We want to sell a turf field tester to stadium groundsmen and sports-surface labs: a hand-towed machine that drives a foot in a real studded boot into the pitch, as a running player does, and records the force in all three directions. The boot is a normal football boot, EU 43. The strike should cover players from 76 to 103 kg. The heavy one peaks at 2.5 kN. I want at least 2.5 m/s at touchdown, a strike direction that can be set from 25 to 40 degrees to the ground, the foot pitched 15 degrees toe up or toe down, and toe, heel or either side leading. On soft ground the studs must be able to go 30 mm in.

Two people pull it over grass, paths and the odd kerb, so keep 80 mm clear underneath. It has to pass a 900 mm gate and ride in a van bay 2.5 m long and 1.4 m high, and weigh no more than 400 kg. Everything runs on 12 V. One charge has to last an 8 hour day with 50 strikes, each on a fresh spot. It works outdoors, in showers and wet grass. People will be reaching in to change boots, so it must be unable to strike unless the danger zone is closed off and the machine stands firmly on the turf, whatever the software does.

We'll build about 20 a year. We have the usual machine builder's shop: mills, lathes, welding, sheet metal, saws, printers and an assembly bay. Our suppliers do castings, forgings, extrusions, mouldings, gears, springs, heat treatment, coatings, tube bending and circuit boards.

## Design

**What the turf pushes back with**

The worst strike is 2.5 kN upward at the boot. Along the strike direction it only slows the moving mass. Across it, the machine must hold 2.5 × cos 25° = 2.3 kN, of which 2.05 kN lifts. At about 350 kg the machine weighs 3.4 kN, so it isn't lifted outright. Tipping is still open: a leading toe, its 12 mm studs sunk in, pries with about 2.05 kN × 0.59 m = 1.2 kN·m about the pads' front end, against 3.4 kN × 0.355 m = 1.2 kN·m if the weight lies midway between the axles. Its true centre has to be worked out.

- Toe landing: the front studs are 140 mm ahead of the ankle, so 2.5 kN × 0.14 m = 350 N·m.
- Kerb: one front wheel takes the front half of the weight, doubled for shock. That is 3.4 kN, 257 mm off centre, or 880 N·m of roll.
- A shot that misses the ground must also stop safely.

**Choosing how it stands, moves and strikes**

| Question | Chosen | Rejected |
|---|---|---|
| Support during the strike | The cabinet kneels: both axles are on swing arms | Standing on tyres: they spring under a 2 kN lift. Separate jacks: more drives, and still wheels to carry |
| Foot's path | Straight rails | Swinging arm: at 400 mm radius, 50 mm of travel turns the strike by 7° |
| Strike energy | Two springs, cocked by a small motor | Direct motor: about 90 J in 0.11 s is 0.8 kW, or 70 A at 12 V before losses. Air: compressor and tank |
| Steering | Front axle on one kingpin, with a tiller | Two steered hubs: more joints for walking pace |

**Kneeling and rolling**

The pads under the sills stand 100 mm above the ground. The arms drop the cabinet 110 mm, which takes the weight off the tyres. With half the weight on the front axle, 1.72 kN × 387 mm / 316 mm = 2.1 kN at the front actuator. Both are bought 12 V, 6 kN units with self-locking screws.

The kerb's 880 N·m bends the 35 mm kingpin to 209 MPa and twists the front arm's 38 × 25 mm waist to about 160 MPa in shear. Both are S355, which yields at 335 MPa or more here, 193 MPa in shear. The arm's added bending and fatigue at the kingpin's sharp shoulder are yet to be calculated.

**Storing and releasing the kick**

Each spring gives 1 N/mm and is stretched 302 mm when cocked: 604 N for the pair. At 25° a level boot touches down after 189 mm, with 78 J from the springs and 11 J from gravity. With 14.6 kg moving (estimated), v = √(2 × 89 / 14.6) = 3.5 m/s. A lighter player is fired from lower down the rails.

The two adjusting plates that carry the ankle are 7075-T6 to keep that mass down: 1.6 kg, against 4.5 kg in steel (36 000 mm² × 8 mm each). A toe landing bends the pair by 350 N·m + 2.5 kN × 0.11 m = 625 N·m, or 14 MPa where they leave the carriage, 130 mm wide. Side grip of half the peak bends each across its 8 mm: 625 N × 128 mm / 1170 mm³ = 68 MPa. The stroke switches sense aluminium from as far off as steel.

A sled on the same rails pulls the carriage up by a hardened catch and then lets it go, so the drive is not attached during the strike. A miss at 45° brings about 119 J. Two dampers take 164 J.

| Axis | Needs | Has |
|---|---|---|
| Cocking, at 45° | 604 N + 140 N weight | 1000 N: 250 W motor, 50:1 worm, brake |
| Catch release | 24 N from the roller's offset, plus friction and spring | 130 N solenoid |
| Rail angle | up to 2.5 kN × 0.2 m = 500 N·m, landing on a trailing toe; 1.35 kN at the index pin | 8 mm pin, 27 MPa in shear; two clamps |
| Foot pitch | 350 N·m | about 830 N·m: two M12 at 33 kN, two faces, friction 0.15, radius 42 mm |
| Foot turn | side grip of half the peak: 1.25 kN × 0.14 m = 175 N·m | slit clamp, about 380 N·m, to be tested |

Rail angle, steering and tiller are moved by hand. Gas struts balance the rail unit and stand the tiller up.

**Measuring at the ankle**

A sealed three-axis load cell sits between the turning spindle and the foot's core, so no guide friction passes through it. The core's 30 mm shank sees 350 N·m / 2651 mm³ = 132 MPa, about 220 MPa in its 3 mm fillet; 7075-T6 yields at about 500 MPa. A magnetic encoder reads the carriage.

**Making twenty a year**

Tooling would not pay back, so shapes come from cutting, folding and turning.

| Pieces | Material | Process | What it asks of the shape |
|---|---|---|---|
| Frame tubes | S235 | sawn, drilled, welded | straight cuts, slanted on the diagonals; sleeves for through bolts |
| Sheets, panels, lid, door, trays, guards | S235, 2–3 mm | laser, brake | inside radius of one thickness |
| Lugs, ears, tabs | S235 | laser, welded | paired bores drilled in line after welding |
| Rear arm, steering box | S235, 5 mm | laser, brake, welded | open channels |
| Front arm, tongue | S355 | laser, then milled or reamed | upright holes milled through the leaning arm; the tongue's bush seat reamed after welding |
| Barrel, axles, kingpin | S355 | turned | round steps |
| Rail bed | S235 | laser, milled after welding | rail and gearbox seats in one set-up |
| Carriage, sled, tilt block | 6061-T6 | milled | plate thickness |
| Adjusting plates | 7075-T6 | milled | plate thickness |
| Ankle bars | S355 | laser, drilled | flat |
| Rack, pinion | C45 | rack milled, pinion hobbed | module 2 |
| Catch | O1 | laser, hardened, ground | ground bore and tooth |
| Turn spindle, foot core | C45; 7075-T6 | turned, drilled | round steps |
| Strike springs | spring steel | coiled | hooked ends |
| Tiller stem, loops | S235 | sawn; bent from tube | 50 mm bend radius |
| Foot | PA12 | nylon powder printing | free form |
| Controller board | FR4 | circuit board supplier | four layers |

Bought: wheels, bearings, most bushes, actuators, gearmotor, solenoid, size 25 rails, dampers, load cell, boot, gas struts, battery, switchgear, drivers, sensors and screen.

**No strike with a hand inside**

The stop button, door switch and lid switch are in series with the main contactor's coil. A switch at each arm closes only in the last fifth of its kneeling swing. Both feed a second contactor for the gearmotor, solenoid and park pin. Without current a spring holds the park pin in, locking carriage to sled, and brake and worm hold the sled. The pin is rated at 5 kN across, against about 0.7 kN of spring and weight. Software cannot bypass this chain.

**Leads that must move**

Two energy chains under the spring guards serve sled and carriage. The load cell's lead comes up the hollow spindle, so turning the foot only twists it. Actuator leads slide in grommets, and the tiller's lead crosses the steering in a loop.

**Putting it together, and getting back in**

Weld and coat the frame. Build the strike unit on the bench, lower it in by its eye bolts and bolt its guides through the sides, with shims in the 2 mm gaps. Hang the electrics, then fit battery, lid, panels, arms, wheels and tiller. The boot and both ankle bolts are reached through the door. The battery lifts out through the lid with the rails at 30° or more. With a flat battery, releasing the brake and turning the worm's hexagon lets the springs down.

**Against the brief**

The model below doesn't yet have seven things called for here: stiffer springs, two spare feet, switches at the pads, studs under them, bearing seals, wheel brakes and the two kerb ramps. Every one of them holds up its release.

- Boot EU 43, three force directions: met; 10 kN cell, whose maker must still confirm the 350 N·m of a toe landing.
- 2.5 kN peak for 103 kg, and the 76 kg setting: strength worked out above; force to be tested on a force plate. Firm turf may push the peak past 2.5 kN: nothing above the foot gives way, and stopping 89 J within the studs' 12 mm, 28.4 mm along the rails at 25°, takes 3.1 kN along them. A 2.5 kN peak with half as much grip gives 2.2 kN. Settle the firing height, or a spring above the foot, before release.
- 2.5 m/s: at 25°, fully cocked springs give 3.5 m/s with a level foot, 3.3 m/s with the toe 15° up (the heel touches down after 153 mm: √(2 × 78 / 14.6)) and 3.0 m/s with the toe 15° down, before friction. The lighter player's strike is slower: if the peak grows with speed, 3.5 × 76 / 103 = 2.6 m/s with a level foot. Steel adjusting plates would make that 3.2 × 76 / 103 = 2.4 m/s, a miss. Even 2.6 m/s is little to spare on an estimated mass: weigh the carriage, and test peak and speed together. Missed with the foot pitched 15°, where the same sum gives 3.3 × 76 / 103 = 2.4 m/s toe up and 3.0 × 76 / 103 = 2.2 m/s toe down. That takes stiffer springs, to be worked out together with cocking drive, catch and dampers.
- Direction 25–40°: met, 20–45° in 5° steps.
- Pitch 15° each way: met with toe or heel leading, at least 20° at every strike direction asked for. Missed with a side leading: the same joint then leans the foot sideways. Two spare feet are needed, printed 15° toe up and toe down on the same core; the toe-down one hangs below the pads, so it must be fitted and parked higher up the rails. Each swap means unbolting at the load cell, where the foot would hide the screws. So the foot has four 17 mm holes up through the sole for screws and key, and the spare ones need them too.
- Toe, heel or side leading: met, four index positions.
- Studs 30 mm in: met, 35 mm at the shallowest rail angle.
- Two people pulling: not shown; measure the pull on soft turf and the steepest path.
- 900 mm gate: met, 758 mm straight and about 865 mm on full lock.
- Van bay: met, about 2.26 m long and 1.24 m high with the tiller up.
- 400 kg: about 350 kg estimated; weigh the first one.
- 80 mm clear: met, 100 mm under the pads and 94 mm under a parked foot set 15° toe down with the rails at 25°.
- 12 V: met.
- A day's charge: 50 × 0.3 Ah + 8 h × 3 A = 39 Ah of 95 Ah; to be tested.
- No strike unless closed off: provided in the wiring; every link to be tested.
- No strike unless standing firmly: missed in part. The arm switches close with the pads still up to 12 mm above the turf, so the last of the kneeling is left to the software. Each of the four pads needs a switch that closes only under load, all in series with the second contactor's coil; that load has to be worked out.
- Showers: the control box and actuators are IP65; the whole cabinet is to be tested. The wheel and kingpin bearings need seals.

Weak spots I accept, but for the pads' grip, the missing brake and the ramps:

- At the peak the pads need a grip of about 0.7 for an instant, more than smooth rubber gives on wet grass, so the machine may creep there. The pads need studs, to be sized for this. This needs a test.
- The wheels have no brake. It parks by kneeling. On a slope it can run away, so the rear wheels need spring-applied brakes, held off by a lever on the tiller and sized for the steepest path. A braked wheel turns with its arm, so kneeling then rolls the cabinet 245 mm × 0.33 − 18 mm = 63 mm toward the tiller; on level ground, hold the lever meanwhile.
- Steering stops at 30°, so it turns on a 3 m radius.
- The cocking drive is dead until the machine kneels. So the foot must be drawn higher while it kneels, before it is set toe down.
- Lifting the front by two handles would take about 1.2 kN each, too much for one person a side. So the cabinet's sides have none, and nobody tries; a ramp and winch load the van. The pads ground at the top of a ramp from 2 × atan(100 / 875) = 13°, so it must stay under 10°, and the winch's hook must hold the brakes off, so that they grip if the rope breaks. Kerbs need a short ramp too: up a 100 mm step, one axle takes 1.72 kN × 197 / 145 = 2.3 kN of pull. Two 700 mm ramps, one for each side's wheels, come with the machine and bring that down to 1.72 kN × 100 / 700 = 0.25 kN.
- The catch has 0.25 mm of end play and the tiller 0.4 mm.

design.py (build123d, millimetres) builds the pieces and their assembly, and ends with product, the parts list, where each made piece names the folder of its shop programs. Its other words: bodies: what moves as one, the first standing still; joins: how the copies of a body hold; joints: a tree, each at 0 in the pose drawn; stops: copies that meet at the end of a range; loops: pins that close a linkage; couples: gears, screws, belts and cables; followers: pushed along until they touch; rolls: how it runs on the floor; springs: their two ends; cables: drawn only; order: each copy with the way it comes from, and how far; show: about six seconds of the product at work; along: threaded on before the wire is fixed; yearly: how many are made in a year; spec: the ratings, loads, sizes and flows of such a product; drives: what moves each axis; tools: tool points with their payload. Part 1 of 6:

FILE: design.py
"""FLEX turf tester: a hand-towed cabinet that kneels onto the pitch and fires a booted foot into it.
x runs across, y from the rear wall toward the tiller, z up."""

import math
from collections import namedtuple

from build123d import *


def tan(degrees):
    return math.tan(math.radians(degrees))


def polar(radius, degrees, centre=(0, 0)):
    return centre[0] + radius * math.cos(math.radians(degrees)), centre[1] + radius * math.sin(math.radians(degrees))


def swung(point, degrees, centre=(0, 0)):
    """A point of a link's side view, once the link is turned about its pivot at centre."""
    return polar(math.hypot(*point), math.degrees(math.atan2(point[1], point[0])) + degrees, centre)


def stroke_for(mount, pivot, eye, swing):
    """How far a strut or actuator grows when its eye swings about pivot."""
    return math.dist(mount, swung((eye[0] - pivot[0], eye[1] - pivot[1]), swing, pivot)) - math.dist(mount, eye)


Strut = namedtuple("Strut", "x base tip shortest longest d rod_d")


def gas_strut(x, base, tip, strokes, d, rod_d, spare=0):
    """A gas strut as it stands between the eye of its tube and that of its rod, with some travel to spare beyond the strokes."""
    length = math.dist(base, tip)
    return Strut(x, base, tip, length + min(strokes) - spare, length + max(strokes) + spare, d, rod_d)


# Cabinet
HALF, LENGTH, FLOOR, SEAM = 235, 925, 105, 867
SKIN, PANEL = 3, 2
SKIN_END, SKIN_FLANGE, PAN_TOP, PAN_LIP = 881, 27, 892, 18  # the short lip leaves a finger's room before the lid
BAND = 27.5
UPPER_REAR, UPPER_LOW, UPPER_TOP = 80, 420, 790
DOOR_REAR, DOOR_FRONT, DOOR_LOW, DOOR_HEEL = 78, 790, 180, 283
UPPER_WINDOW = [(UPPER_REAR, UPPER_LOW), (UPPER_REAR + (UPPER_TOP - UPPER_LOW) / tan(BAND), UPPER_TOP), (UPPER_REAR, UPPER_TOP)]
DOOR_WINDOW = [(DOOR_REAR, DOOR_LOW), (DOOR_FRONT, DOOR_LOW), (DOOR_FRONT, DOOR_HEEL + (DOOR_FRONT - DOOR_REAR) * tan(BAND)), (DOOR_REAR, DOOR_HEEL)]
UPPER_SCREWS = [(686, 777), (146, 777), (93, 640), (93, 484), (414, 608)]
CLIP_SCREW = (336, 642)
LOWER_SCREWS = [(95, 192), (435, 192), (776, 192), (776, 620), (435, 448), (95, 270)]  # far side
WALL_SCREW_X, WALL_SCREW_Z = 221, (160, 346, 592, 771)
REAR_GROMMET_Z, GROMMET_HOLE = 746, 14
FRONT_GROMMET_Z = 770
TILLER_GROMMET, CHARGE_SOCKET, PANEL_HOLE = (130, 420), (-130, 770), 22.5
PAD_Y, PAD_W, PAD_L, PAD_H = (190, 750), 30, 200, 5  # ground pads under the sills
RIVET_NUTS = {4: (6, 10.5), 5: (7, 11.5), 6: (9, 14)}  # body and length by thread
BUMPER_Y, LID_GAP = 850, 4

# Welded tube frame behind the sheets
TUBE, DEEP, TUBE_WALL, TUBE_R = 40, 60, 3, 5
FRAME_X = HALF - SKIN - TUBE / 2
INNER = FRAME_X - TUBE / 2
SHIM = 2  # what is bolted between the frame's sides has this gap a side; shims or slots then take up the coats and what the welded frame is off
FITTED = INNER - SHIM
REAR_POST_Y, FRONT_POST_Y = 45, LENGTH - PANEL - DEEP / 2
RAIL_FROM, RAIL_TO = REAR_POST_Y + DEEP / 2, FRONT_POST_Y - DEEP / 2
REAR_CROSS_Y, FRONT_CROSS_Y = REAR_POST_Y - (DEEP - TUBE) / 2, FRONT_POST_Y + (DEEP - TUBE) / 2
BEAM_T, BEAM_H, BEAM_Y, BEAM_Z, BEAM_BOLT = 4, 76, 5, (688, 829), 13.5
SILL_BOLT_Y, SILL_BOLT_Z, SILL_VENT = (507, 533), 138, (771, 151)
POST_SLEEVE, GUIDE_SLEEVE = (9, 13), (11, 16)  # bore and outside of the sleeves that carry a bolt's pull across a tube


def on_diagonal(y):
    return y, DOOR_HEEL + TUBE / 2 / math.cos(math.radians(BAND)) + (y - DOOR_REAR) * tan(BAND)


GUIDE_BOLTS = [on_diagonal(233), on_diagonal(690)]

# Lid
LID_LENGTH, LID_REAR_TOP, LID_KNEE, LID_SLOPE, LID_OPENS = 880, 905, 838, 12, 60
LID_TOP = LID_REAR_TOP + LID_KNEE * tan(LID_SLOPE)
LID_OUTLINE = [(0, SEAM + LID_GAP + 1), (0, LID_REAR_TOP), (LID_KNEE, LID_TOP), (LID_LENGTH, LID_TOP), (LID_LENGTH, SEAM + LID_GAP)]
LID_AXIS, LID_HINGE = (1, SEAM + 2), 316
PUCK_S, LID_CLIP = 105, (115, 628)  # along the slope
BRACKET_SCREWS = [(737, 950), (737, 924), (743, 898)]
LID_EYE_Y, LID_EYE_OUT = 604, 6
STRUT_EYE, STRUT_LUG = 6.1, 23  # from a gas strut's axis to its screw's seat, and from a lug's foot to its hole
STRUT_X, STRUT_FOOT, STRUT_HEAD = -216.9, (330, SEAM + STRUT_LUG), (715, 1025)
STRUT_STROKE = stroke_for(STRUT_FOOT, LID_AXIS, STRUT_HEAD, LID_OPENS)
LID_STRUT = gas_strut(STRUT_X, STRUT_FOOT, STRUT_HEAD, (0, STRUT_STROKE), 18, 8)
SCREEN_W, SCREEN_H, SCREEN_Z, SCREEN_SCREW, BUTTON_X, RESET_Z = 232, 146, 982, (124, 60), 200, 932  # in the lid's front face
BOW_PITCH, BOW_H, BOW_D, LID_BOW_X = 100, 45, 12, 156  # bow handles
LEAF, KNUCKLE, KNUCKLE_OUT, LEAF_SCREW = 3, 6, 2.5, 17

# Door
DOOR_AXIS, DOOR_LEAN, DOOR_GAP, DOOR_HINGE, DOOR_HINGE_Z = (-HALF - 4, 799), 2.2, 4, 450, 421
DOOR_WIDTH, DOOR_DEPTH = 716, 31
LATCH_AT, LATCH_W, LATCH_H = (652, 231), 104, 70  # from the hinge, and high
STRIKER_AT, STRIKER_T = (38, 240), 10

# Wheels
WHEEL_R, WHEEL_X, REAR_AXLE_Y, FRONT_AXLE_Y, TREAD_PITCHES = 245, 257, -380, 1370, 52
AXLE_D, SPINDLE_D, HUB_IN, HUB_OUT, BEARING_W, AXLE_END = 40, 25, 190, 298, 15, 333

# Swing arms and their actuators
LUG_REACH, LUG_T, LUG_X, PIVOT_D, PIVOT_TUBE_D, PIVOT_TUBE_BORE, PIVOT_TUBE_L, BUSH_D, BUSH_L, BUSH_FLANGE = 60, 10, 90.3, 20, 40, 23, 176, 24, 25, 2
REAR_PIVOT = (REAR_CROSS_Y - TUBE / 2 - LUG_REACH, WHEEL_R)
FRONT_PIVOT = (FRONT_CROSS_Y + TUBE / 2 + LUG_REACH, 333)
REAR_LEAN, REAR_HALF, REAR_T, REAR_TOP, REAR_BOTTOM, REAR_END = -3.5, 75, 5, 89, -55, -428
FRONT_LEAN, FRONT_T, FRONT_END, FRONT_HEAD, FRONT_WAIST = 13, 25, 486, 55, 19
EYE_W, EYE_PIN, EAR_T, EAR_X, WALL_EAR, ARM_EAR, MOUNT_Z = 28, 12, 8, 14.5, 21, 28, 700
REAR_MOUNT, FRONT_MOUNT = (BEAM_Y - WALL_EAR, MOUNT_Z), (LENGTH - PANEL + WALL_EAR, MOUNT_Z)
REAR_EAR_Y, FRONT_EAR_Y = -398, 460
REAR_EYE = swung((REAR_EAR_Y, REAR_TOP + ARM_EAR), REAR_LEAN, REAR_PIVOT)
FRONT_EYE = swung((FRONT_EAR_Y, FRONT_T / 2 + ARM_EAR), FRONT_LEAN, FRONT_PIVOT)
ACTUATOR_TUBE, ROD_D, ROD_L = 364, 28, 290
REAR_KNEEL, FRONT_KNEEL = 19, 16  # the pads land after a drop of 100; 10 more takes the weight off the tyres
KNEEL_R, KNEEL_GAP, KNEEL_D, KNEEL_L, KNEEL_HOLE, KNEEL_FLAG = 70, 3, 18, 80, 24, (40, 5, 100)  # the switch above each pivot, and its flag
KNEEL_TAB_Y = REAR_CROSS_Y - 10, FRONT_CROSS_Y + 10

# Steering and tiller
BOX_HALF, BOX_T, CAP_T, BOX_TOP, BOX_BOTTOM, BOX_REAR, BOX_FRONT = 66, 5, 10, 131, 11, -112, 63  # from the axle's centre
KINGPIN_D, KINGPIN_FOOT, THRUST_Z, THRUST_H, BARREL_D, BARREL_L, KING_BUSH_D, KING_BUSH_L = 35, 48, 138, 12, 55, 50, 39, 20
BOX_FLOOR_T, BOX_FLOOR_REAR = 8, -60
STEER, PEG_R, PEG_D, PEG_L = 30, 62, 22, 52  # steering stop
CLEAT_AT, CLEAT_PITCH, CLEAT_H = (-55, 97), 32, 28
TILLER_PIVOT, TILLER_LEAN, TILLER_SWING, TONGUE_T, TILLER_SEAT = (1578, 412), 7, 90, 20, 22
STEM_W, STEM_D, STEM_WALL, STEM_FROM, STEM_TO, SOCKET_T, SOCKET_TOP = 50, 30, 2.5, 30, 828, 4, 185
LOOP_D, LOOP_WALL, LOOP_R, LOOP_X, LOOP_TOP, LOOP_ELBOW, LOOP_KNEE_X, LOOP_SLANT = 20, 2, 50, 190, 814, 668, 46, 30
LOOP_LOW = LOOP_ELBOW - (LOOP_X - LOOP_KNEE_X) * tan(LOOP_SLANT)
LOOP_END = 2.5  # the lever's lead runs between the two ends
LOOP_PATH = [(LOOP_END, LOOP_TOP), (LOOP_X, LOOP_TOP), (LOOP_X, LOOP_ELBOW), (LOOP_KNEE_X, LOOP_LOW), (LOOP_END, LOOP_LOW)]
STEM_FOOT_T, BUSH_TIGHT = 20, 0.04
PLUG_TIGHT = 0.04  # a side, on the ribs of the tube plugs
LEVER_Z, HOOK_Z, STEM_OUTLET_Z = 744, 556, 245
TILLER_BOLT, TILLER_JOURNAL = 12, 16
RETURN_ON_TONGUE, RETURN_ON_STEM = (29, -55), (STEM_D / 2 + STRUT_LUG, 180)  # the strut that stands the tiller up
RETURN_FOOT, RETURN_HEAD = swung(RETURN_ON_TONGUE, 0, TILLER_PIVOT), swung(RETURN_ON_STEM, TILLER_LEAN, TILLER_PIVOT)
RETURN_STROKE = stroke_for(RETURN_FOOT, TILLER_PIVOT, RETURN_HEAD, -TILLER_SWING)
TILLER_STRUT = gas_strut(TONGUE_T / 2 + STRUT_EYE, RETURN_HEAD, RETURN_FOOT, (0, RETURN_STROKE), 15, 6, spare=1)

# Rail housing: y runs up the rails from their low end, z up from their seats
TILT_PIVOT, RAIL_ANGLE, RAIL_ANGLES = (377, 368), 30, (20, 45)
PIVOT_ON_BED, CLAMP_R, LOCK_R, CLAMP_LEAD, GUIDE_T = (85, -100), 420, 370, 28, 12
CLAMP_ON_BED, LOCK_ON_BED = polar(CLAMP_R, CLAMP_LEAD, PIVOT_ON_BED), polar(LOCK_R, CLAMP_LEAD, PIVOT_ON_BED)
SLOT_W, TENON_W, T_NUT, INDEX_STROKE = 14.2, 13.8, 22, 8
SIDE_T, BED_T, SEAT_DEPTH, END_T, END_LOW = 8, 12, 1, 12, -78
BED_HALF, BED_TOP = FITTED - GUIDE_T - SIDE_T, BED_T - SEAT_DEPTH
RAIL_X, RAIL_W, SEAT_W, SEAT_R, RAIL_H, RAIL_L, RAIL_PITCH = 72, 23, 23.2, 10, 22, 580, 60  # size 25 profile rail
RAIL_HOLES = [20 + RAIL_PITCH * k for k in range(10)]
BLOCK_W, BLOCK_L, BLOCK_H, BLOCK_HOLES = 48, 84, 40, 35
CARRIAGE_HALF, CARRIAGE_L, SLED_HALF, SLED_L, PLATE_T, BUFFER_L, BUFFER_X = 100, 174, 98, 90, 18, 20, 60
DAMPER_D, DAMPER_L, DAMPER_X, BUMP_T, BUMP_SCREW_X = 40, 35, 70, 8, 20
STROKE, STROKE_END, SLED_GAP, PARK = 280, 20, 8, 150  # the carriage stands parked, this far above its dampers
COCK, CARRIAGE_Y = STROKE - PARK, STROKE_END + PARK
SLED_Y = CARRIAGE_Y + CARRIAGE_L + SLED_GAP
BED_FROM, BED_TO = STROKE_END - BUMP_T - DAMPER_L - END_T, SLED_Y + COCK + SLED_L + BUFFER_L + END_T
BED_MID = (BED_FROM + BED_TO) / 2
PLATE_MID, PLATE_LOW = -BLOCK_H - PLATE_T / 2, -BLOCK_H - PLATE_T
BUFFER_Z, OVERTRAVEL = PLATE_MID - 3, 4  # the sled runs on by this much, so that the catch drops behind its roller
CARRIAGE_BLOCKS, END_SCREW_X = (42, 132), (-130, 0, 130)
LEG_T, LEG_BOLTS, LEG_DOWELS, ANKLE_ON_CARRIAGE, HORN_Y, FLAG_Y, HEAD_SCREWS, HEAD_Z = 8, (42, 75, 99, 132), (12, 162), (-5, -177), 267, CARRIAGE_L / 2, 20, -15
SPRING_X, SPRING_Z, ANCHOR_Y, POST_D = (BED_HALF + CARRIAGE_HALF + LEG_T) / 2, PLATE_MID + 4, -7, 14
SPRING_D, SPRING_WIRE, SPRING_COILS, SPRING_FREE = 50, 4.5, 44, 258  # a spring's lengths, free and fitted, are those between its posts; each hook reaches 12 further, round its groove
SPRING_L, HOOK_GROOVE = CARRIAGE_Y + HORN_Y - ANCHOR_Y - POST_D, SPRING_WIRE + 0.5
LEG_SINK, SLED_SINK = 18.5, (11, 9)  # countersinks for ISO 10642 M8 heads, which lie 0.3 below the face; counterbores for M6 cap heads
LEG_SEATS = 10, 12  # in the carriage, at LEG_DOWELS: the dowel's and the diamond pin's, whose wider shank the adjusting plate shuts in
LEG_DIAMOND = LEG_SEATS[1] + 0.03, 15.8, 9.93, LEG_T, 2  # diameter and length of its shank (r6) and of its head, and its lands' width
EYE_BOLT_Y, BED_BOW_Y = (60, 520), BED_TO - 24
GUARD_IN, GUARD_TOP, GUARD_SCREW_X = 112, -62, 156
CHAIN_X, CHAIN_D, CHAIN_R, CHAIN_END, CHAIN_SCREWS, CHAIN_ARM_X, CHAIN_ARM_SCREWS = 132, 12, 42, (30, 18, 16), 21, 90, (56, 74)  # two energy chains
CHAIN_UP = END_LOW - PANEL - CHAIN_END[2] / 2
CHAIN_LOW = CHAIN_UP - 2 * CHAIN_R
CARRIAGE_ARM_Y, SLED_ARM_Y = CARRIAGE_L - CHAIN_END[1] / 2, CHAIN_END[1] / 2 + 2
PROP_ON_BED, PROP_FOOT = (590, PIVOT_ON_BED[1]), (FRONT_CROSS_Y - TUBE / 2 - STRUT_LUG, FLOOR + DEEP / 2)  # the strut that carries the housing
PROP_HEAD = polar(PROP_ON_BED[0] - PIVOT_ON_BED[0], RAIL_ANGLE, TILT_PIVOT)
PROP_STROKES = [stroke_for(PROP_FOOT, TILT_PIVOT, PROP_HEAD, a - RAIL_ANGLE) for a in RAIL_ANGLES]
RAIL_STRUT = gas_strut(BED_HALF - STRUT_EYE, PROP_FOOT, PROP_HEAD, PROP_STROKES, 18, 8, spare=5)

# Cocking drive and catch
MODULE, TEETH, BACKLASH, PINION_AT, PINION_Z, PINION_W, PINION_HUB, SHAFT_D, KEY = 2, 24, 0.15, (16, 289), -36, 20, 12, 18, 6
PITCH_R, TOOTH_PITCH = MODULE * TEETH / 2, math.pi * MODULE
RACK, RACK_GAPS, RACK_X, SHIM_T, RACK_SCREWS, RACK_DOWELS = 20, 50, -26, 3, (15, 45), (30, 62)
RACK_L, RACK_Y, RACK_SCREW_X = RACK_GAPS * TOOTH_PITCH, PINION_AT[1] - 24 * TOOTH_PITCH, RACK_X + 7.5
GEARBOX_PCD, GEARBOX_SPIGOT, WORM_X, SLIPPER, SLIPPER_SCREWS, SLIPPER_DOWELS = 75, 60, 40, (16, 60, 31), 24, 46  # size 040 worm box
CATCH_AT, CATCH_REACH, CATCH_T, CATCH_BORE, CATCH_TAIL, TRIP = (34, -99), 70, 12, 10.05, 45, 9  # on the sled
ROLLER_R, DRAW, HOOK_DEPTH = 9.5, 1.5, 4  # the roller stands above the pivot by the draw, so the pull holds the catch shut
POST_W, POST_L, POST_H, POST_SCREWS, CATCH_POST_X, LATCH_POST_X = 25, 44, 52, 28, 6.1, 8
CATCH_SPRING_Y, CATCH_SPRING_D, CATCH_SPRING_L, CATCH_WIRE, CATCH_BACK = CATCH_AT[0] - 25, 10, 29, 1.2, 22
SOLENOID_Y, SOLENOID_T, SOLENOID_SCREWS, SOLENOID_FOOT = 60, 4, 36, (28, 81)
PARK_Y, PARK_CASE, PARK_L, PARK_FOOT, PARK_SCREWS, PARK_D, PARK_HOLE, PARK_STROKE = 55, 36, 58, 6, 52, 14, 15, 10  # the park lock, under the sled
PARK_X, PARK_Z = 1 - SLED_HALF, PLATE_LOW - PARK_CASE / 2
CATCH_GUARD_X, CATCH_GUARD_Y, CATCH_GUARD_H = (-14, 37), (98, 180), 51  # on the carriage

# Ankle: z up from the tilt axis
TILT, TILT_R, TILT_STEP, TICK_R, BAR_T, ANKLE_L, ANKLE_T, SPIGOT_D, INDEX_R = 30, 42, 5, 50, 12, 110, 30, 40, 46
SPINDLE_THREAD, SPINDLE_BORE, SPINDLE_TOP, TURN_WASHER_T, TURN_NUT_D, TURN_NUT_H, SLIT = 30, 18, 41, 8, 44, 10.7, 6
FLANGE_D, FLANGE_T, CELL_D, CELL_H, CELL_PCD, CORE_T, SHANK_D, SHANK_L, FOOT_PINS = 110, 20, 100, 50, 70, 12, 30, 72, (-146, -160)
CELL_TOP = -ANKLE_T / 2 - FLANGE_T
CELL_LOW = CELL_TOP - CELL_H
CELL_DIAMOND = 6.02, 10, 5.95, 10, 1.2  # the diamond pin opposite the dowel in each face of the load cell: shank (6 r6), head and lands
SOLE_Z, COLLAR_Z, SHANK_FILLET, SOLE_T, STUD_H = -190, -110, 3, 5, 12
FOOT_ROWS = [(-165, 13, 16), (-153, 28, 23), (-128, 42, 31), (-95, 48, 42), (-60, 45, 56), (-25, 41, 70), (10, 37, 76), (50, 34, 76), (80, 31, 72), (97, 24, 60), (105, 14, 44)]  # EU 43: y, half width, height

# Battery and electrics
BATTERY, BATTERY_Y, BATTERY_Z, STRAP_W = (306, 173, 225), 99, 335, 38
FUSE_STUDS, FUSE_SEAT, FUSE_H = (35, 70), 4, 12  # from the plus post
TRAY_Y, TRAY_Z, TRAY_LIP, TRAY_SCREW_Y = 350, (645, 845), (190, 300), (210, 280)  # the electrics stand on edge, ahead of the battery's way out
BOX_W, BOX_L, BOX_H, BOX_WALL, BOX_Z, MOUNT_H, BOX_MOUNTS = 340, 200, 84, 3, 738, 15, (280, 150)
BOARD_W, BOARD_L, BOARD_T, BOARD_AT, BOARD_HOLES, BOSS_H, ENTRY_Z = 220, 90, 1.6, (-50, 2), (104, 38), 10, 68  # from the box's centre
DRIVER_AT, DRIVER_HOLES = [(115, -52), (115, 26)], (39, 29)
BRANCH_AT, BRANCH_SIZE, BRANCH_PITCH, BRANCH_SCREWS, OUTLET_Z = (24, -72), (68, 34, 22), 16, 39, 22
PLUG_Y, PLUGS = 27, {"power": -97, "stop": -86, "door": -73, "coil": -56.5, "fire": -42, "reset": -31, "tiller": -19, "screen": -5, "ground": 9, "strike": 28, "encoder": 49, "cell": 70, "lid": 92}
LOW_PLUG_Y, LOW_PLUGS = -30, {"rear kneel": -90, "front kneel": -75, "park": -58, "end": -42, "cocked": -30, "drive 1": 76, "drive 2": 90}
ISOLATOR_AT, CONTACTOR_AT, STRIKE_CONTACTOR_AT, FUSES_AT, LOGIC_FUSE_AT = (-92, 815), (-10, 815), (94, 815), (100, 748), (-86, 748)
DECK, GEAR_H, STUD_X, FUSE_STUD_X, HOLDER_AT, COIL_PLUG = TRAY_Y + PANEL, 45, 14, 48, (8, 14), 16
GROUND_SENSOR, DOOR_SWITCH, SWITCH_L, SWITCH_SCREWS = (-166, 835), (575, 215), 51, 10
LID_SWITCH = (LID_LENGTH - PANEL - 3 - SWITCH_L, SEAM + 23)

LEAD = 0.5  # chamfer at the mouth of each bore that takes a pin, bush or shaft
SUNK_HEAD = 2.24  # an ISO 10642 head, in diameters
SIDES = (-1, 1)
CUT = Mode.SUBTRACT
ON_BASE = (Align.CENTER, Align.CENTER, Align.MIN)


# Outlines and features that many pieces share

def outline(points):
    """A flat face through corners (x, y), or (x, y, radius) where they are rounded."""
    corners, ends = [Vector(p[0], p[1]) for p in points], []
    for k, (point, corner) in enumerate(zip(points, corners)):
        if len(point) == 2:
            ends.append([corner])
            continue
        back, on = (corners[k - 1] - corner).normalized(), (corners[(k + 1) % len(corners)] - corner).normalized()
        half = math.radians(back.get_angle(on)) / 2
        run, rise = point[2] / math.tan(half), point[2] / math.sin(half) - point[2]
        ends.append([corner + back * run, corner + (back + on).normalized() * rise, corner + on * run])
    edges = [Edge.make_three_point_arc(*e) for e in ends if len(e) == 3]
    edges += [Edge.make_line(a[-1], b[0]) for a, b in zip(ends, ends[1:] + ends[:1]) if (a[-1] - b[0]).length > 1e-6]
    face = Face(Wire(edges))
    return face if face.normal_at().Z > 0 else -face


def shifted(points, by, closed=True):
    """The line through points, moved to its left."""
    corners = [Vector(p[0], p[1]) for p in points]
    left = [Vector(0, 0, 1).cross(b - a).normalized() for a, b in zip(corners, corners[1:] + corners[:1])]
    pairs = zip(left[-1:] + left, left) if closed else zip(left[:1] + left[:-1], left[:-1] + left[-2:-1])
    return [tuple(c + (a + b) * (by / (1 + a.dot(b))))[:2] for c, (a, b) in zip(corners, pairs)]


def with_radius(points, radius):
    return [(p[0], p[1], radius) for p in points]


def folded(points, t):
    """The section of a sheet that lies left of the line through points, with an inside radius of one thickness."""
    other = shifted(points, t, closed=False)
    left = [(Vector(b) - Vector(a)).cross(Vector(c) - Vector(b)).Z > 0 for a, b, c in zip(points, points[1:], points[2:])]
    bent = lambda line, outer: [line[0], *[(*p, 2 * t if turn == outer else t) for p, turn in zip(line[1:], left)], line[-1]]
    return outline(bent(points, True) + bent(other, False)[::-1])


def lip(plane, a, b, t, height, height_b=None):
    """A flange folded square along the edge a to b of a sheet that lies on plane, left of that edge."""
    a, b = plane.from_local_coords(a), plane.from_local_coords(b)
    along, length = (b - a).normalized(), (b - a).length
    across = Plane(a, x_dir=plane.z_dir.cross(along), z_dir=along)
    with BuildPart() as flange:
        extrude(across * outline([(0, 0), (-2 * t, 0, 2 * t), (-2 * t, 2 * t), (-t, 2 * t), (-t, t, t), (0, t)]), length, dir=along)
        wall = Plane(a - across.x_dir * t, x_dir=along, z_dir=-across.x_dir)
        extrude(wall * outline([(0, 2 * t), (length, 2 * t), (length, height_b or height), (0, height)]), t, dir=wall.z_dir)
    return flange.part


def rod(d, start, end, mode=Mode.ADD):
    way = Vector(end) - Vector(start)
    with Locations(Plane(start, z_dir=way)):
        Cylinder(d / 2, way.length, align=ON_BASE, mode=mode)


def block(x, y, z, mode=Mode.ADD):
    with Locations((min(x), min(y), min(z))):
        Box(abs(x[1] - x[0]), abs(y[1] - y[0]), abs(z[1] - z[0]), align=Align.MIN, mode=mode)


def holes(d, points, plane=Plane.XY, depth=None):
    """Holes at points of a plane: right through, or blind into it."""
    with BuildSketch(plane) as pattern:
        with Locations(*points):
            Circle(d / 2)
    extrude(pattern.sketch, depth or 1000, dir=-plane.z_dir, both=not depth, mode=CUT)


def lead_in(d, mouth, way, size=LEAD):
    """The chamfer at the mouth of a bore that runs along way."""
    with Locations(Plane(mouth, z_dir=way)):
        Cone(d / 2 + size, d / 2, size, align=ON_BASE, mode=CUT)


def bored(d, points, plane, width):
    """Holes right through a piece that is width wide about plane, led in from both faces."""
    holes(d, points, plane)
    for point in points:
        for s in SIDES:
            lead_in(d, plane.from_local_coords((*point, s * width / 2)), -s * plane.z_dir)


def tapped(d, pitch, start, way, depth):
    """A blind tapped hole with its core drilled three pitches deeper."""
    rod(d, start, Vector(start) + Vector(way) * depth, CUT)
    rod(d - pitch, start, Vector(start) + Vector(way) * (depth + 3 * pitch), CUT)


def turned(profile, mode=Mode.ADD):
    """A body of revolution about z, from corners (radius, z)."""
    revolve(Plane.XZ * outline(profile), Axis.Z, mode=mode)


def arc_slot(centre, radius, first, last, width, pin):
    """A curved slot in which a pin meets the ends at the angles first and last."""
    less = math.degrees((width - pin) / 2 / radius)
    with BuildSketch() as slot:
        SlotArc(Edge.make_three_point_arc(*(polar(radius, a, centre) for a in (first + less, (first + last) / 2, last - less))), width)
    return slot.sketch


def tube_section(w, h, wall=TUBE_WALL):
    with BuildSketch() as section:
        RectangleRounded(w, h, TUBE_R)
        RectangleRounded(w - 2 * wall, h - 2 * wall, TUBE_R - wall, mode=CUT)
    return section.sketch


def grid(x, y, centre=(0, 0)):
    return [(centre[0] + i * x, centre[1] + j * y) for i in SIDES for j in SIDES]


# Standard parts

def make_screw(head, d, length):
    """ISO 4762 cap, ISO 7380 button, ISO 10642 countersunk, ISO 4026 set screw or ISO 4017 hexagon head."""
    with BuildPart() as screw:
        turned([(0, 0), (0, -length), (d / 2 - 0.4, -length), (d / 2, 0.4 - length), (d / 2, 0)])
        if head == "hex":
            flats, high = {8: (13, 5.3), 10: (16, 6.4), 12: (18, 7.5), 16: (24, 10)}[d]
            with BuildSketch():
                RegularPolygon(flats / 2, 6, major_radius=False)
            extrude(amount=high)
        else:
            if head == "cap":
                r, high = {3: 5.5, 4: 7, 5: 8.5, 6: 10, 8: 13, 10: 16, 12: 18}[d] / 2, d
                turned([(0, 0), (r, 0), (r, 0.9 * high), (0.9 * r, high), (0, high)])
            elif head == "button":
                r, high = {4: 7.6, 5: 9.5, 6: 10.5, 8: 14, 10: 17.5}[d] / 2, 0.55 * d
                turned([(0, 0), (r, 0), (r, 0.15 * high), (0.8 * r, 0.65 * high), (0.45 * r, high), (0, high)])
            else:
                high = 0
            if head == "sunk":
                turned([(0, 0), (0, -0.62 * d), (d / 2, -0.62 * d), (SUNK_HEAD * d / 2, 0)])
            with BuildSketch(Plane.XY.offset(high)):
                RegularPolygon(d * (0.4 if head == "cap" else 0.3), 6, major_radius=False)
            extrude(amount=-0.4 * d, mode=CUT)
    return screw.part


def make_nut(d, kind="plain"):
    """ISO 4032 plain, ISO 4035 thin or ISO 7040 lock nut."""
    flats, high, lock = {4: (7, 3.2, 5), 5: (8, 4.7, 6.2), 6: (10, 5.2, 7), 8: (13, 6.8, 9.2), 12: (18, 10.8, 14.4), 16: (24, 14.8, 19.6), 18: (24, 0, 0), 20: (30, 18, 24), 22: (27, 0, 0)}[d]
    with BuildPart() as nut:
        with BuildSketch():
            RegularPolygon(flats / 2, 6, major_radius=False)
        extrude(amount={"thin": d / 2, "ring": 4}.get(kind, high))
        if kind == "lock":
            turned([(0, high), (0.47 * flats, high), (0.4 * flats, lock), (0, lock)])
        Hole(d / 2)
    return nut.part


def make_ring(bore, d, length):
    with BuildPart() as ring:
        Cylinder(d / 2, length, align=ON_BASE)
        Hole(bore / 2)
    return ring.part


def make_rivet_nut(d):
    """Flush-headed, from z = 0 down."""
    with BuildPart() as nut:  # the bulge that it is set to behind the wall is left off
        Cylinder(RIVET_NUTS[d][0] / 2, RIVET_NUTS[d][1], align=(Align.CENTER, Align.CENTER, Align.MAX))
        Hole(d / 2)
    return nut.part


def nut_hole(d):
    """The hole for a rivet nut with the thread d."""
    return RIVET_NUTS[d][0]


def make_dowel(d, length):
    with BuildPart() as dowel:
        Cylinder(d / 2, length, align=ON_BASE)
        chamfer(dowel.edges().filter_by(GeomType.CIRCLE), d / 10)
    return dowel.part


def make_diamond_pin(d, length, head_d, head_l, land):
    """The second pin of a pair: its round shank is pressed in below z = 0, with x toward the dowel.
    The head bears on two lands across that line, so it stops the piece turning and takes up what the holes' distance is off."""
    r, edge = head_d / 2, land / 2
    with BuildPart() as pin:
        turned([(0, -length), (d / 2 - edge, -length), (d / 2, edge - length), (d / 2, 0), (r, 0), (r, head_l - edge), (r - edge, head_l), (0, head_l)])
        flank = math.sqrt(r ** 2 - (land / 2) ** 2)
        for s in SIDES:
            extrude(outline([(s * land / 2, flank), (s * (land / 2 + flank * tan(30)), 0), (s * land / 2, -flank), (s * d, -flank), (s * d, flank)]), head_l, mode=CUT)
    return pin.part


def make_bush(bore, d, length, flange_d, flange=BUSH_FLANGE):
    with BuildPart() as bush:
        turned([(bore / 2 + LEAD, flange), (bore / 2, flange - LEAD), (bore / 2, -length), (d / 2 - 0.5, -length), (d / 2, 1 - length), (d / 2, 0), (flange_d / 2, 0), (flange_d / 2, flange)])
    return bush.part


def make_shoulder_screw(d, shoulder, thread, thread_l, head_d, head_h):
    """ISO 7379, with its origin at the shoulder's seat."""
    with BuildPart() as screw:
        turned([(0, -thread_l), (thread / 2, -thread_l), (thread / 2, 0), (d / 2, 0), (d / 2, shoulder), (head_d / 2, shoulder), (head_d / 2, shoulder + head_h), (0, shoulder + head_h)])
        with BuildSketch(Plane.XY.offset(shoulder + head_h)):
            RegularPolygon(d / 4, 6, major_radius=False)
        extrude(amount=-head_h / 2, mode=CUT)
    return screw.part


def make_buffer(d, length, thread, stud):
    with BuildPart() as buffer:
        turned([(0, -stud), (thread / 2, -stud), (thread / 2, 0), (d / 2, 0), (d / 2, length, 2), (0, length)])
    return buffer.part


def make_grommet(bore, hole=GROMMET_HOLE, wall=PANEL):
    with BuildPart() as grommet:
        r = hole / 2
        turned([(bore / 2, 3), (bore / 2, -wall - 1), (r + 1, -wall - 1), (r + 1, -wall), (r, -wall), (r, 0), (r + 4, 0), (r + 3, 3)])
    return grommet.part


def make_bow_handle():
    """Along x, with an M6 thread in each leg."""
    x, top = BOW_PITCH / 2, BOW_H - BOW_D / 2
    with BuildPart() as bow:
        with BuildLine(Plane.XZ) as path:
            FilletPolyline((-x, 0), (-x, top), (x, top), (x, 0), radius=18)
        with BuildSketch():
            with Locations((-x, 0)):
                Circle(BOW_D / 2)
        sweep(path=path.wire())
        for s in SIDES:
            rod(6, (s * x, 0, 0), (s * x, 0, 14), CUT)
    return bow.part


def make_eye_bolt():
    """DIN 580 M10."""
    with BuildPart() as eye:
        turned([(0, -17), (5, -17), (5, 0), (12.5, 0), (12.5, 3), (8, 8), (0, 8)])
        with Locations(Plane((0, 0, 22.5), z_dir=(1, 0, 0))):
            Torus(17.5, 5)
    return eye.part


STRUT_NECK, STRUT_GUIDE, STRUT_PISTON = 18, 22, 10


def strut_rod_length(strut):
    return strut.longest - strut.shortest + STRUT_NECK + STRUT_GUIDE + STRUT_PISTON


def make_strut_tube(strut):
    """Its piston meets the rod guide when it is fully out."""
    end = strut.shortest - STRUT_NECK
    guide = end - STRUT_GUIDE
    with BuildPart() as tube:
        rod(16, (-6, 0, 0), (6, 0, 0))
        block((-4, 4), (-4, 4), (0, STRUT_NECK + 2))
        rod(strut.d, (0, 0, STRUT_NECK), (0, 0, end))
        rod(strut.rod_d + 0.1, (0, 0, guide), (0, 0, end), CUT)
        rod(strut.d - 2.9, (0, 0, STRUT_NECK + 6), (0, 0, guide), CUT)
        holes(8.1, [(0, 0)], Plane.YZ)
    return tube.part


def make_strut_rod(strut):
    length = strut_rod_length(strut)
    with BuildPart() as ram:
        rod(16, (-6, 0, 0), (6, 0, 0))
        rod(strut.rod_d, (0, 0, 0), (0, 0, -length))
        rod(strut.d - 3, (0, 0, STRUT_PISTON - length), (0, 0, -length))
        holes(8.1, [(0, 0)], Plane.YZ)
    return ram.part


# Frame

def corner_post(rear):
    with BuildPart() as post:
        extrude(tube_section(TUBE, DEEP), SEAM - FLOOR)
        if rear:
            holes(POST_SLEEVE[1] + 0.2, [(0, z + s * BEAM_BOLT - FLOOR) for z in BEAM_Z for s in SIDES], Plane.YZ)
        else:
            for z in WALL_SCREW_Z:  # front pan's screws
                rod(nut_hole(5), (0, 0, z - FLOOR), (0, DEEP, z - FLOOR), CUT)
    return post.part


def make_rear_post():
    return corner_post(rear=True)


def make_front_post():
    return corner_post(rear=False)


def make_top_rail():
    with BuildPart() as rail:
        extrude(tube_section(TUBE, TUBE), RAIL_TO - RAIL_FROM)
        for y in TRAY_SCREW_Y:
            rod(nut_hole(6), (0, 0, y - RAIL_FROM), (0, -TUBE, y - RAIL_FROM), CUT)
    return rail.part


def sill_tube(near):
    with BuildPart() as sill:
        extrude(tube_section(TUBE, DEEP), RAIL_TO - RAIL_FROM)
        if near:
            holes(POST_SLEEVE[1] + 0.2, [(FLOOR + DEEP / 2 - SILL_BOLT_Z, y - RAIL_FROM) for y in SILL_BOLT_Y], Plane.YZ)
            vent = FLOOR + DEEP / 2 - SILL_VENT[1], SILL_VENT[0] - RAIL_FROM
            rod(4, (0, *vent), (-TUBE, *vent), CUT)  # a screw shuts the vent after welding
    return sill.part


def make_near_sill():
    return sill_tube(near=True)


def make_far_sill():
    return sill_tube(near=False)


def along_diagonal(y):
    return (y - RAIL_FROM) / math.cos(math.radians(BAND))


def make_diagonal():
    length, mitre = along_diagonal(RAIL_TO), TUBE * tan(BAND)
    with BuildPart() as diagonal:
        extrude(Plane.XY.offset(-TUBE) * tube_section(TUBE, TUBE), length + 2 * TUBE)
        extrude(Plane.YZ * outline([(-TUBE, mitre), (TUBE, -mitre), (TUBE, length - mitre), (-TUBE, length + mitre)]), TUBE, both=True, mode=Mode.INTERSECT)
        holes(GUIDE_SLEEVE[1] + 0.2, [(0, along_diagonal(y)) for y, _ in GUIDE_BOLTS], Plane.YZ)
    return diagonal.part


def make_post_sleeve():
    return make_ring(*POST_SLEEVE, TUBE)


def make_guide_sleeve():
    return make_ring(*GUIDE_SLEEVE, TUBE)


def make_ground_pad():
    with BuildPart() as pad:
        Box(PAD_W, PAD_L, PAD_H, align=(Align.CENTER, Align.CENTER, Align.MAX))
    return pad.part


def make_cross_tube():
    with BuildPart() as cross:
        extrude(tube_section(TUBE, DEEP), 2 * INNER)
        rod(5, (0, 0, INNER), (0, -DEEP, INNER), CUT)  # vent
    return cross.part


def side_sheet(side):
    """x = 0 is the outer face; the rear edge is folded in to take the rear panel."""
    with BuildPart() as sheet:
        extrude(Plane.XY.offset(FLOOR) * folded([(0, SKIN_END), (0, PANEL), (SKIN_FLANGE, PANEL)], SKIN), SEAM - FLOOR)
        windows = [with_radius(UPPER_WINDOW, 1.5), with_radius(DOOR_WINDOW, 1.5) if side < 0 else with_radius(shifted(DOOR_WINDOW, 30), 10)]
        for window in windows:
            extrude(Plane.YZ * outline(window), SKIN, mode=CUT)
        holes(9, [(REAR_POST_Y, z + s * BEAM_BOLT) for z in BEAM_Z for s in SIDES], Plane.YZ)
        holes(11, GUIDE_BOLTS, Plane.YZ)
        for z in WALL_SCREW_Z:
            rod(nut_hole(5), (HALF - WALL_SCREW_X, 0, z), (HALF - WALL_SCREW_X, 10, z), CUT)
        if side < 0:
            holes(9, [(y, SILL_BOLT_Z) for y in SILL_BOLT_Y], Plane.YZ)
            holes(5.5, [SILL_VENT], Plane.YZ)
            holes(nut_hole(4), [(DOOR_AXIS[1] + LEAF_SCREW, DOOR_HINGE_Z + s) for s in hinge_screws(DOOR_HINGE)], Plane.YZ)
        else:
            holes(nut_hole(5), LOWER_SCREWS, Plane.YZ)
            mirror(about=Plane.YZ, mode=Mode.REPLACE)
    return sheet.part


def make_near_side_sheet():
    return side_sheet(side=-1)


def make_far_side_sheet():
    return side_sheet(side=1)


def make_panel_ring():
    """Welded behind an upper window; the white panel is screwed to it."""
    with BuildPart() as ring:
        extrude(Plane.YZ * outline(with_radius(shifted(UPPER_WINDOW, -4), 4)), SKIN / 2, both=True)
        extrude(Plane.YZ * outline(with_radius(shifted(UPPER_WINDOW, 26), 10)), SKIN, both=True, mode=CUT)
        holes(nut_hole(5), UPPER_SCREWS, Plane.YZ)
    return ring.part


def make_upper_panel():
    with BuildPart() as panel:
        extrude(Plane.YZ * outline(with_radius(shifted(UPPER_WINDOW, 1), 1.5)), PANEL / 2, both=True)
        holes(5.5, [*UPPER_SCREWS, CLIP_SCREW], Plane.YZ)
    return panel.part


def make_lower_panel():
    with BuildPart() as panel:
        extrude(Plane.YZ * outline(with_radius(shifted(DOOR_WINDOW, 2), 3)), PANEL)
        holes(5.5, LOWER_SCREWS, Plane.YZ)
    return panel.part


def lug_slots(pivot_z, grommet_z):
    """What a wall needs for the pivot lugs, the kneel switch, the actuator's ears and its lead."""
    with BuildSketch() as slots:
        with Locations(*[(s * (LUG_X + LUG_T / 2), pivot_z) for s in SIDES]):
            RectangleRounded(LUG_T + 14, 62, 2)
        with Locations((0, pivot_z + KNEEL_R)):
            Circle(KNEEL_HOLE / 2)
        with Locations((0, MOUNT_Z)):
            RectangleRounded(66, 46, 2)
        with Locations((0, grommet_z)):
            Circle(GROMMET_HOLE / 2)
    return slots.sketch


def make_rear_panel():
    with BuildPart() as panel:
        with BuildSketch(Plane.XZ):
            with Locations((0, FLOOR)):
                RectangleRounded(2 * (HALF - SKIN), SEAM - 1.5 - FLOOR, 2, align=(Align.CENTER, Align.MIN))
        extrude(amount=-PANEL)
        extrude(Plane.XZ * lug_slots(REAR_PIVOT[1], REAR_GROMMET_Z), PANEL, both=True, mode=CUT)
        holes(5.5, [(s * WALL_SCREW_X, z) for s in SIDES for z in WALL_SCREW_Z], Plane.XZ)
    return panel.part


def make_front_pan():
    """The front wall, folded back round both corners and over the posts; y = 0 is its outer face."""
    x, top, depth = HALF - 2 * PANEL, PAN_TOP - 2 * PANEL, LENGTH - SKIN_END - 1
    with BuildPart() as pan:
        extrude(Plane.XZ * outline([(-x, FLOOR), (x, FLOOR), (x, top), (-x, top)]), PANEL)
        for a, b, deep in [((x, FLOOR), (x, top - 2), depth), ((x - 2, top), (2 - x, top), PAN_LIP), ((-x, top - 2), (-x, FLOOR), depth)]:
            add(lip(Plane.XZ, a, b, PANEL, deep))
        extrude(Plane.XZ * lug_slots(FRONT_PIVOT[1], FRONT_GROMMET_Z), PANEL, both=True, mode=CUT)
        holes(5.5, [(s * FRAME_X, z) for s in SIDES for z in WALL_SCREW_Z], Plane.XZ)
        holes(GROMMET_HOLE, [TILLER_GROMMET], Plane.XZ)
        holes(PANEL_HOLE, [CHARGE_SOCKET], Plane.XZ)
    return pan.part


def rear_beam(top):
    """A folded pan, shimmed and bolted between the rear posts: the top one takes the lid's hinge, the lower the actuator."""
    x, z = FITTED - 2 * BEAM_T, BEAM_H / 2 - 2 * BEAM_T
    face = Plane((0, 0, 0), x_dir=(-1, 0, 0), z_dir=(0, 1, 0))
    with BuildPart() as beam:
        extrude(face * outline([(-x, -z), (x, -z), (x, z), (-x, z)]), BEAM_T)
        for s in SIDES:
            add(lip(face, (s * (4 - x), -s * z), (s * (x - 4), -s * z), BEAM_T, 40))
            add(lip(face, (s * x, s * (4 - z)), (s * x, s * (z - 4)), BEAM_T, 60))
        holes(9, [(REAR_POST_Y - BEAM_Y, s * BEAM_BOLT) for s in SIDES], Plane.YZ)
        if top:
            holes(4, [(s, LID_AXIS[1] - LEAF_SCREW - BEAM_Z[1]) for s in hinge_screws(LID_HINGE)], Plane.XZ)
    return beam.part


def make_actuator_beam():
    return rear_beam(top=False)


def make_hinge_beam():
    return rear_beam(top=True)


def round_lug(reach, base, nose, t, bore, threaded=False):
    """Its hole is the origin; the welded foot lies reach below it."""
    with BuildPart() as lug:
        with BuildSketch(Plane.YZ):
            with BuildLine():
                Polyline((-nose, 0), (-base / 2, -reach), (base / 2, -reach), (nose, 0))
                ThreePointArc((nose, 0), (0, nose), (-nose, 0))
            make_face()
        extrude(amount=t / 2, both=True)
        if threaded:
            holes(bore, [(0, 0)], Plane.YZ)
        else:
            bored(bore, [(0, 0)], Plane.YZ, t)
    return lug.part


def make_pivot_lug():
    return round_lug(LUG_REACH, 50, 25, LUG_T, PIVOT_D + 0.2)


def make_wall_ear():
    return round_lug(WALL_EAR, 36, 16, EAR_T, EYE_PIN + 0.2)


def make_arm_ear():
    return round_lug(ARM_EAR, 40, 16, EAR_T, EYE_PIN + 0.2)

def make_strut_lug():
    return round_lug(STRUT_LUG, 36, 12, LUG_T, 6, threaded=True)


# Lid

def on_slope(x, s, out=0):
    """A place on the lid's sloping top, s along it from the rear edge."""
    return Location((x, *swung((s, out), LID_SLOPE, LID_OUTLINE[1])), (LID_SLOPE, 0, 0))


LID_BUTTONS = [(-BUTTON_X, SCREEN_Z), (BUTTON_X, SCREEN_Z), (BUTTON_X, RESET_Z)]
LID_BOW_SCREWS = grid(LID_BOW_X, BOW_PITCH / 2, (0, SCREEN_Z))


def make_lid_top():
    front = Plane((0, LID_LENGTH, SCREEN_Z), x_dir=(-1, 0, 0), z_dir=(0, 1, 0))
    with BuildPart() as lid:
        extrude(Plane.YZ * folded(LID_OUTLINE[::-1], PANEL), HALF - PANEL, both=True)
        holes(16.5, [(0, 0)], Plane(on_slope(0, PUCK_S)), PANEL)
        holes(5.5, [(s * LID_CLIP[0], 0) for s in SIDES], Plane(on_slope(0, LID_CLIP[1])), PANEL)
        with BuildSketch(front):  # screen, buttons and handles
            RectangleRounded(SCREEN_W + 2, SCREEN_H + 2, 3)
            with Locations(*grid(*SCREEN_SCREW)):
                Circle(4.5 / 2)
            with Locations(*[(-x, z - SCREEN_Z) for x, z in LID_BUTTONS]):
                Circle(PANEL_HOLE / 2)
            with Locations(*[(x, z - SCREEN_Z) for x, z in LID_BOW_SCREWS]):
                Circle(6.6 / 2)
        extrude(amount=-PANEL, mode=CUT)
    return lid.part


def lid_side(near):
    with BuildPart() as side:
        extrude(Plane.YZ * outline([(0, SEAM + LID_GAP), *with_radius(LID_OUTLINE[1:-1], 2 * PANEL), LID_OUTLINE[-1]]), PANEL)
        if near:
            holes(4.5, BRACKET_SCREWS, Plane.YZ)
    return side.part


def make_near_lid_side():
    return lid_side(near=True)


def make_far_lid_side():
    return lid_side(near=False)


def make_lid_eye():
    """Lies in the seam, welded under the near side's edge; its hole is the origin."""
    root = LID_EYE_OUT + PANEL
    with BuildPart() as eye:
        extrude(outline([(root, -16), (root, 16), (-10, 8, 8), (-10, -8, 8)]), -SKIN)
        Hole(5)
    return eye.part


def make_strut_bracket():
    y, z = STRUT_HEAD
    with BuildPart() as bracket:
        extrude(Plane.YZ * outline(with_radius([(y - 14, z + 12), (y - 14, z - 16), (y + 8, z - 70), (y + 14, z - 139), (y + 40, z - 139), (y + 40, z - 60), (y + 14, z + 12)], 5)), LUG_T)
        holes(4, BRACKET_SCREWS, Plane.YZ)
        holes(6, [STRUT_HEAD], Plane.YZ)
    return bracket.part


def hinge_screws(length):
    return [(k - 1.5) * length / 3.5 for k in range(4)]


def make_hinge_leaf(length, fixed):
    """Half of a piano hinge along z. Both leaves lie behind the pin: the fixed one toward +y, with the pin and its screw holes."""
    count, way = 2 * round(length / 40) + 1, 1 if fixed else -1
    pitch = length / count
    with BuildPart() as leaf:
        block((KNUCKLE_OUT - LEAF / 2, KNUCKLE_OUT + LEAF / 2), (way * 4.3, way * 25), (-length / 2, length / 2))
        with BuildSketch(*[Plane.XY.offset(k * pitch - length / 2 + 0.2) for k in range(not fixed, count, 2)]):
            Circle(KNUCKLE / 2)
            Polygon((1, 0), (3, 0), (4, way * 4.3), (1, way * 4.3), align=None)
            if not fixed:
                Circle(1.55, mode=CUT)
        extrude(amount=pitch - 0.4, dir=(0, 0, 1))
        if fixed:
            rod(3, (0, 0, 0.2 - length / 2), (0, 0, length / 2 - 0.2))
            with Locations(*[Plane((KNUCKLE_OUT - LEAF / 2, LEAF_SCREW, z), z_dir=(-1, 0, 0)) for z in hinge_screws(length)]):
                CounterSinkHole(2.25, 4.5, counter_sink_angle=90)
    return leaf.part


def make_antenna():
    with BuildPart() as antenna:
        turned([(3, -14), (8, -14), (8, 0), (64, 0), (64, 6), (62, 6), (62, 8), (63.5, 8), (56, 53, 8), (0, 55), (0, 0), (3, 0)])
    return antenna.part


def make_cable_clip():
    with BuildPart() as clip:
        block((-6, 18), (-6, 6), (0, 1.5))
        rod(17, (18, -6, 8.5), (18, 6, 8.5))
        rod(14, (18, -6, 8.5), (18, 6, 8.5), CUT)
        holes(5.5, [(0, 0)])
    return clip.part


# Door

LATCH_STUDS = grid(LATCH_W / 2 + 6, 22)


def make_door():
    """A shallow pan that deepens toward the latch. The hinge's pin is the z axis."""
    face = Plane((KNUCKLE_OUT - LEAF / 2 - PANEL, 0, 0), x_dir=(0, 1, 0), z_dir=(1, 0, 0))
    rear, front, start = -DOOR_WIDTH, -3.5, -40
    low = DOOR_LOW + DOOR_GAP + 2 * PANEL
    top = lambda y: (y, DOOR_HEEL - DOOR_GAP - 2 * PANEL + (DOOR_AXIS[1] + y - DOOR_REAR) * tan(BAND))
    with BuildPart() as door:
        extrude(face * outline([(rear, low), (front, low), top(front), top(rear)]), PANEL)
        add(lip(face, (rear, low), (start, low), PANEL, DOOR_DEPTH, 13))
        add(lip(face, top(start), top(rear), PANEL, 13, DOOR_DEPTH))
        with BuildSketch(face):
            with Locations((-LATCH_AT[0], LATCH_AT[1])):
                RectangleRounded(LATCH_W + 1, LATCH_H + 1, 3)
                with Locations(*LATCH_STUDS):
                    Circle(4.5 / 2)
                Rectangle(LATCH_W, 22, align=(Align.MAX, Align.CENTER))  # the bolt's way in, under the flange
        extrude(amount=PANEL, mode=CUT)
    return door.part


def make_latch_case():
    """A flush paddle latch; x = 0 is the door's outer face."""
    w, h = LATCH_W / 2, LATCH_H / 2
    with BuildPart() as case:
        block((-2, 0), (-w - 11, w + 11), (-h - 14, h + 14))
        with BuildSketch(Plane.YZ):
            RectangleRounded(LATCH_W, LATCH_H, 3)
        extrude(amount=22)
        block((-2, 8), (3 - w, w - 3), (3 - h, h - 3), CUT)
        block((-1, 8), (5 - w, w - 22), (6 - h, h - 6))  # paddle
        rod(18, (-5, -10, 0), (0, -10, 0))  # lock
        for y, z in LATCH_STUDS:
            rod(4, (0, y, z), (8, y, z))
        block((11.9, 20.1), (-w, 0), (-10.1, 10.1), CUT)
    return case.part


def make_latch_bolt():
    with BuildPart() as bolt:
        extrude(Plane.XY.offset(-10) * outline([(12, -30), (12, -102), (15, -102), (20, -95), (20, -30)]), 20)
    return bolt.part


def make_striker_plate():
    with BuildPart() as plate:
        with BuildSketch(Plane.YZ):
            RectangleRounded(60, 78, 3)
            Circle(4, mode=CUT)
        extrude(amount=-STRIKER_T)
    return plate.part


def make_striker():
    """A striker bolt with its adjusting nuts."""
    with BuildPart() as striker:
        turned([(0, 1 - STRIKER_T), (4, 1 - STRIKER_T), (4, 0), (5.5, 0), (5.5, 2), (4, 3), (4, 58), (0, 58)])
        rod(24, (0, 0, 12.3), (0, 0, 14.3))  # it meets the latch bolt on its ramp
        with BuildSketch(Plane.XY.offset(34), Plane.XY.offset(44)):
            RegularPolygon(9, 6, major_radius=False)
        extrude(amount=9)
    return striker.part


# Wheels: the axis is z, and +z is the outer side

def make_tyre():
    """20x10-10 turf tyre: zigzag blocks between two rows of shoulder lugs."""
    outer = [(127, 103), (141, 108.6, 10), (166, 121, 60), (203, 117, 40), (226, 98, 30), (238, 48, 300)]
    inner = [(228, 45), (213, 95, 30), (170, 113, 50), (127, 89)]
    both = lambda half: [*half, *[(p[0], -p[1], *p[2:]) for p in half[::-1]]]
    zigzag = [(-11.5, -6), (-4, -6), (4, -17), (11.5, -17), (11.5, 6), (4, 6), (-4, 17), (-11.5, 17)]
    shoulder = [(225, 87), (236, 89), (231, 103), (218, 116), (200, 122), (192, 119), (192, 113), (215, 100)]
    with BuildPart() as row:
        for k in range(-3, 4):
            drop, lean = {0: (0, 0), 1: (0.2, 1), 2: (1.8, 6), 3: (5.5, 11)}[abs(k)]
            seat = Plane((WHEEL_R - 0.4 - drop, 0, 25 * k), x_dir=(0, 0, 1), z_dir=(1, 0, 0)).rotated((0, -math.copysign(lean, k), 0))
            extrude(seat * outline(zigzag), -10)
        for s in SIDES:
            extrude(Plane.XZ.offset(s * 4) * outline([(r, s * z) for r, z in shoulder]), 10.5, both=True)
    with BuildPart() as tyre:
        turned(both(outer) + both(inner[::-1])[::-1])
        with PolarLocations(0, TREAD_PITCHES):
            add(row.part, clean=False)
    return tyre.part
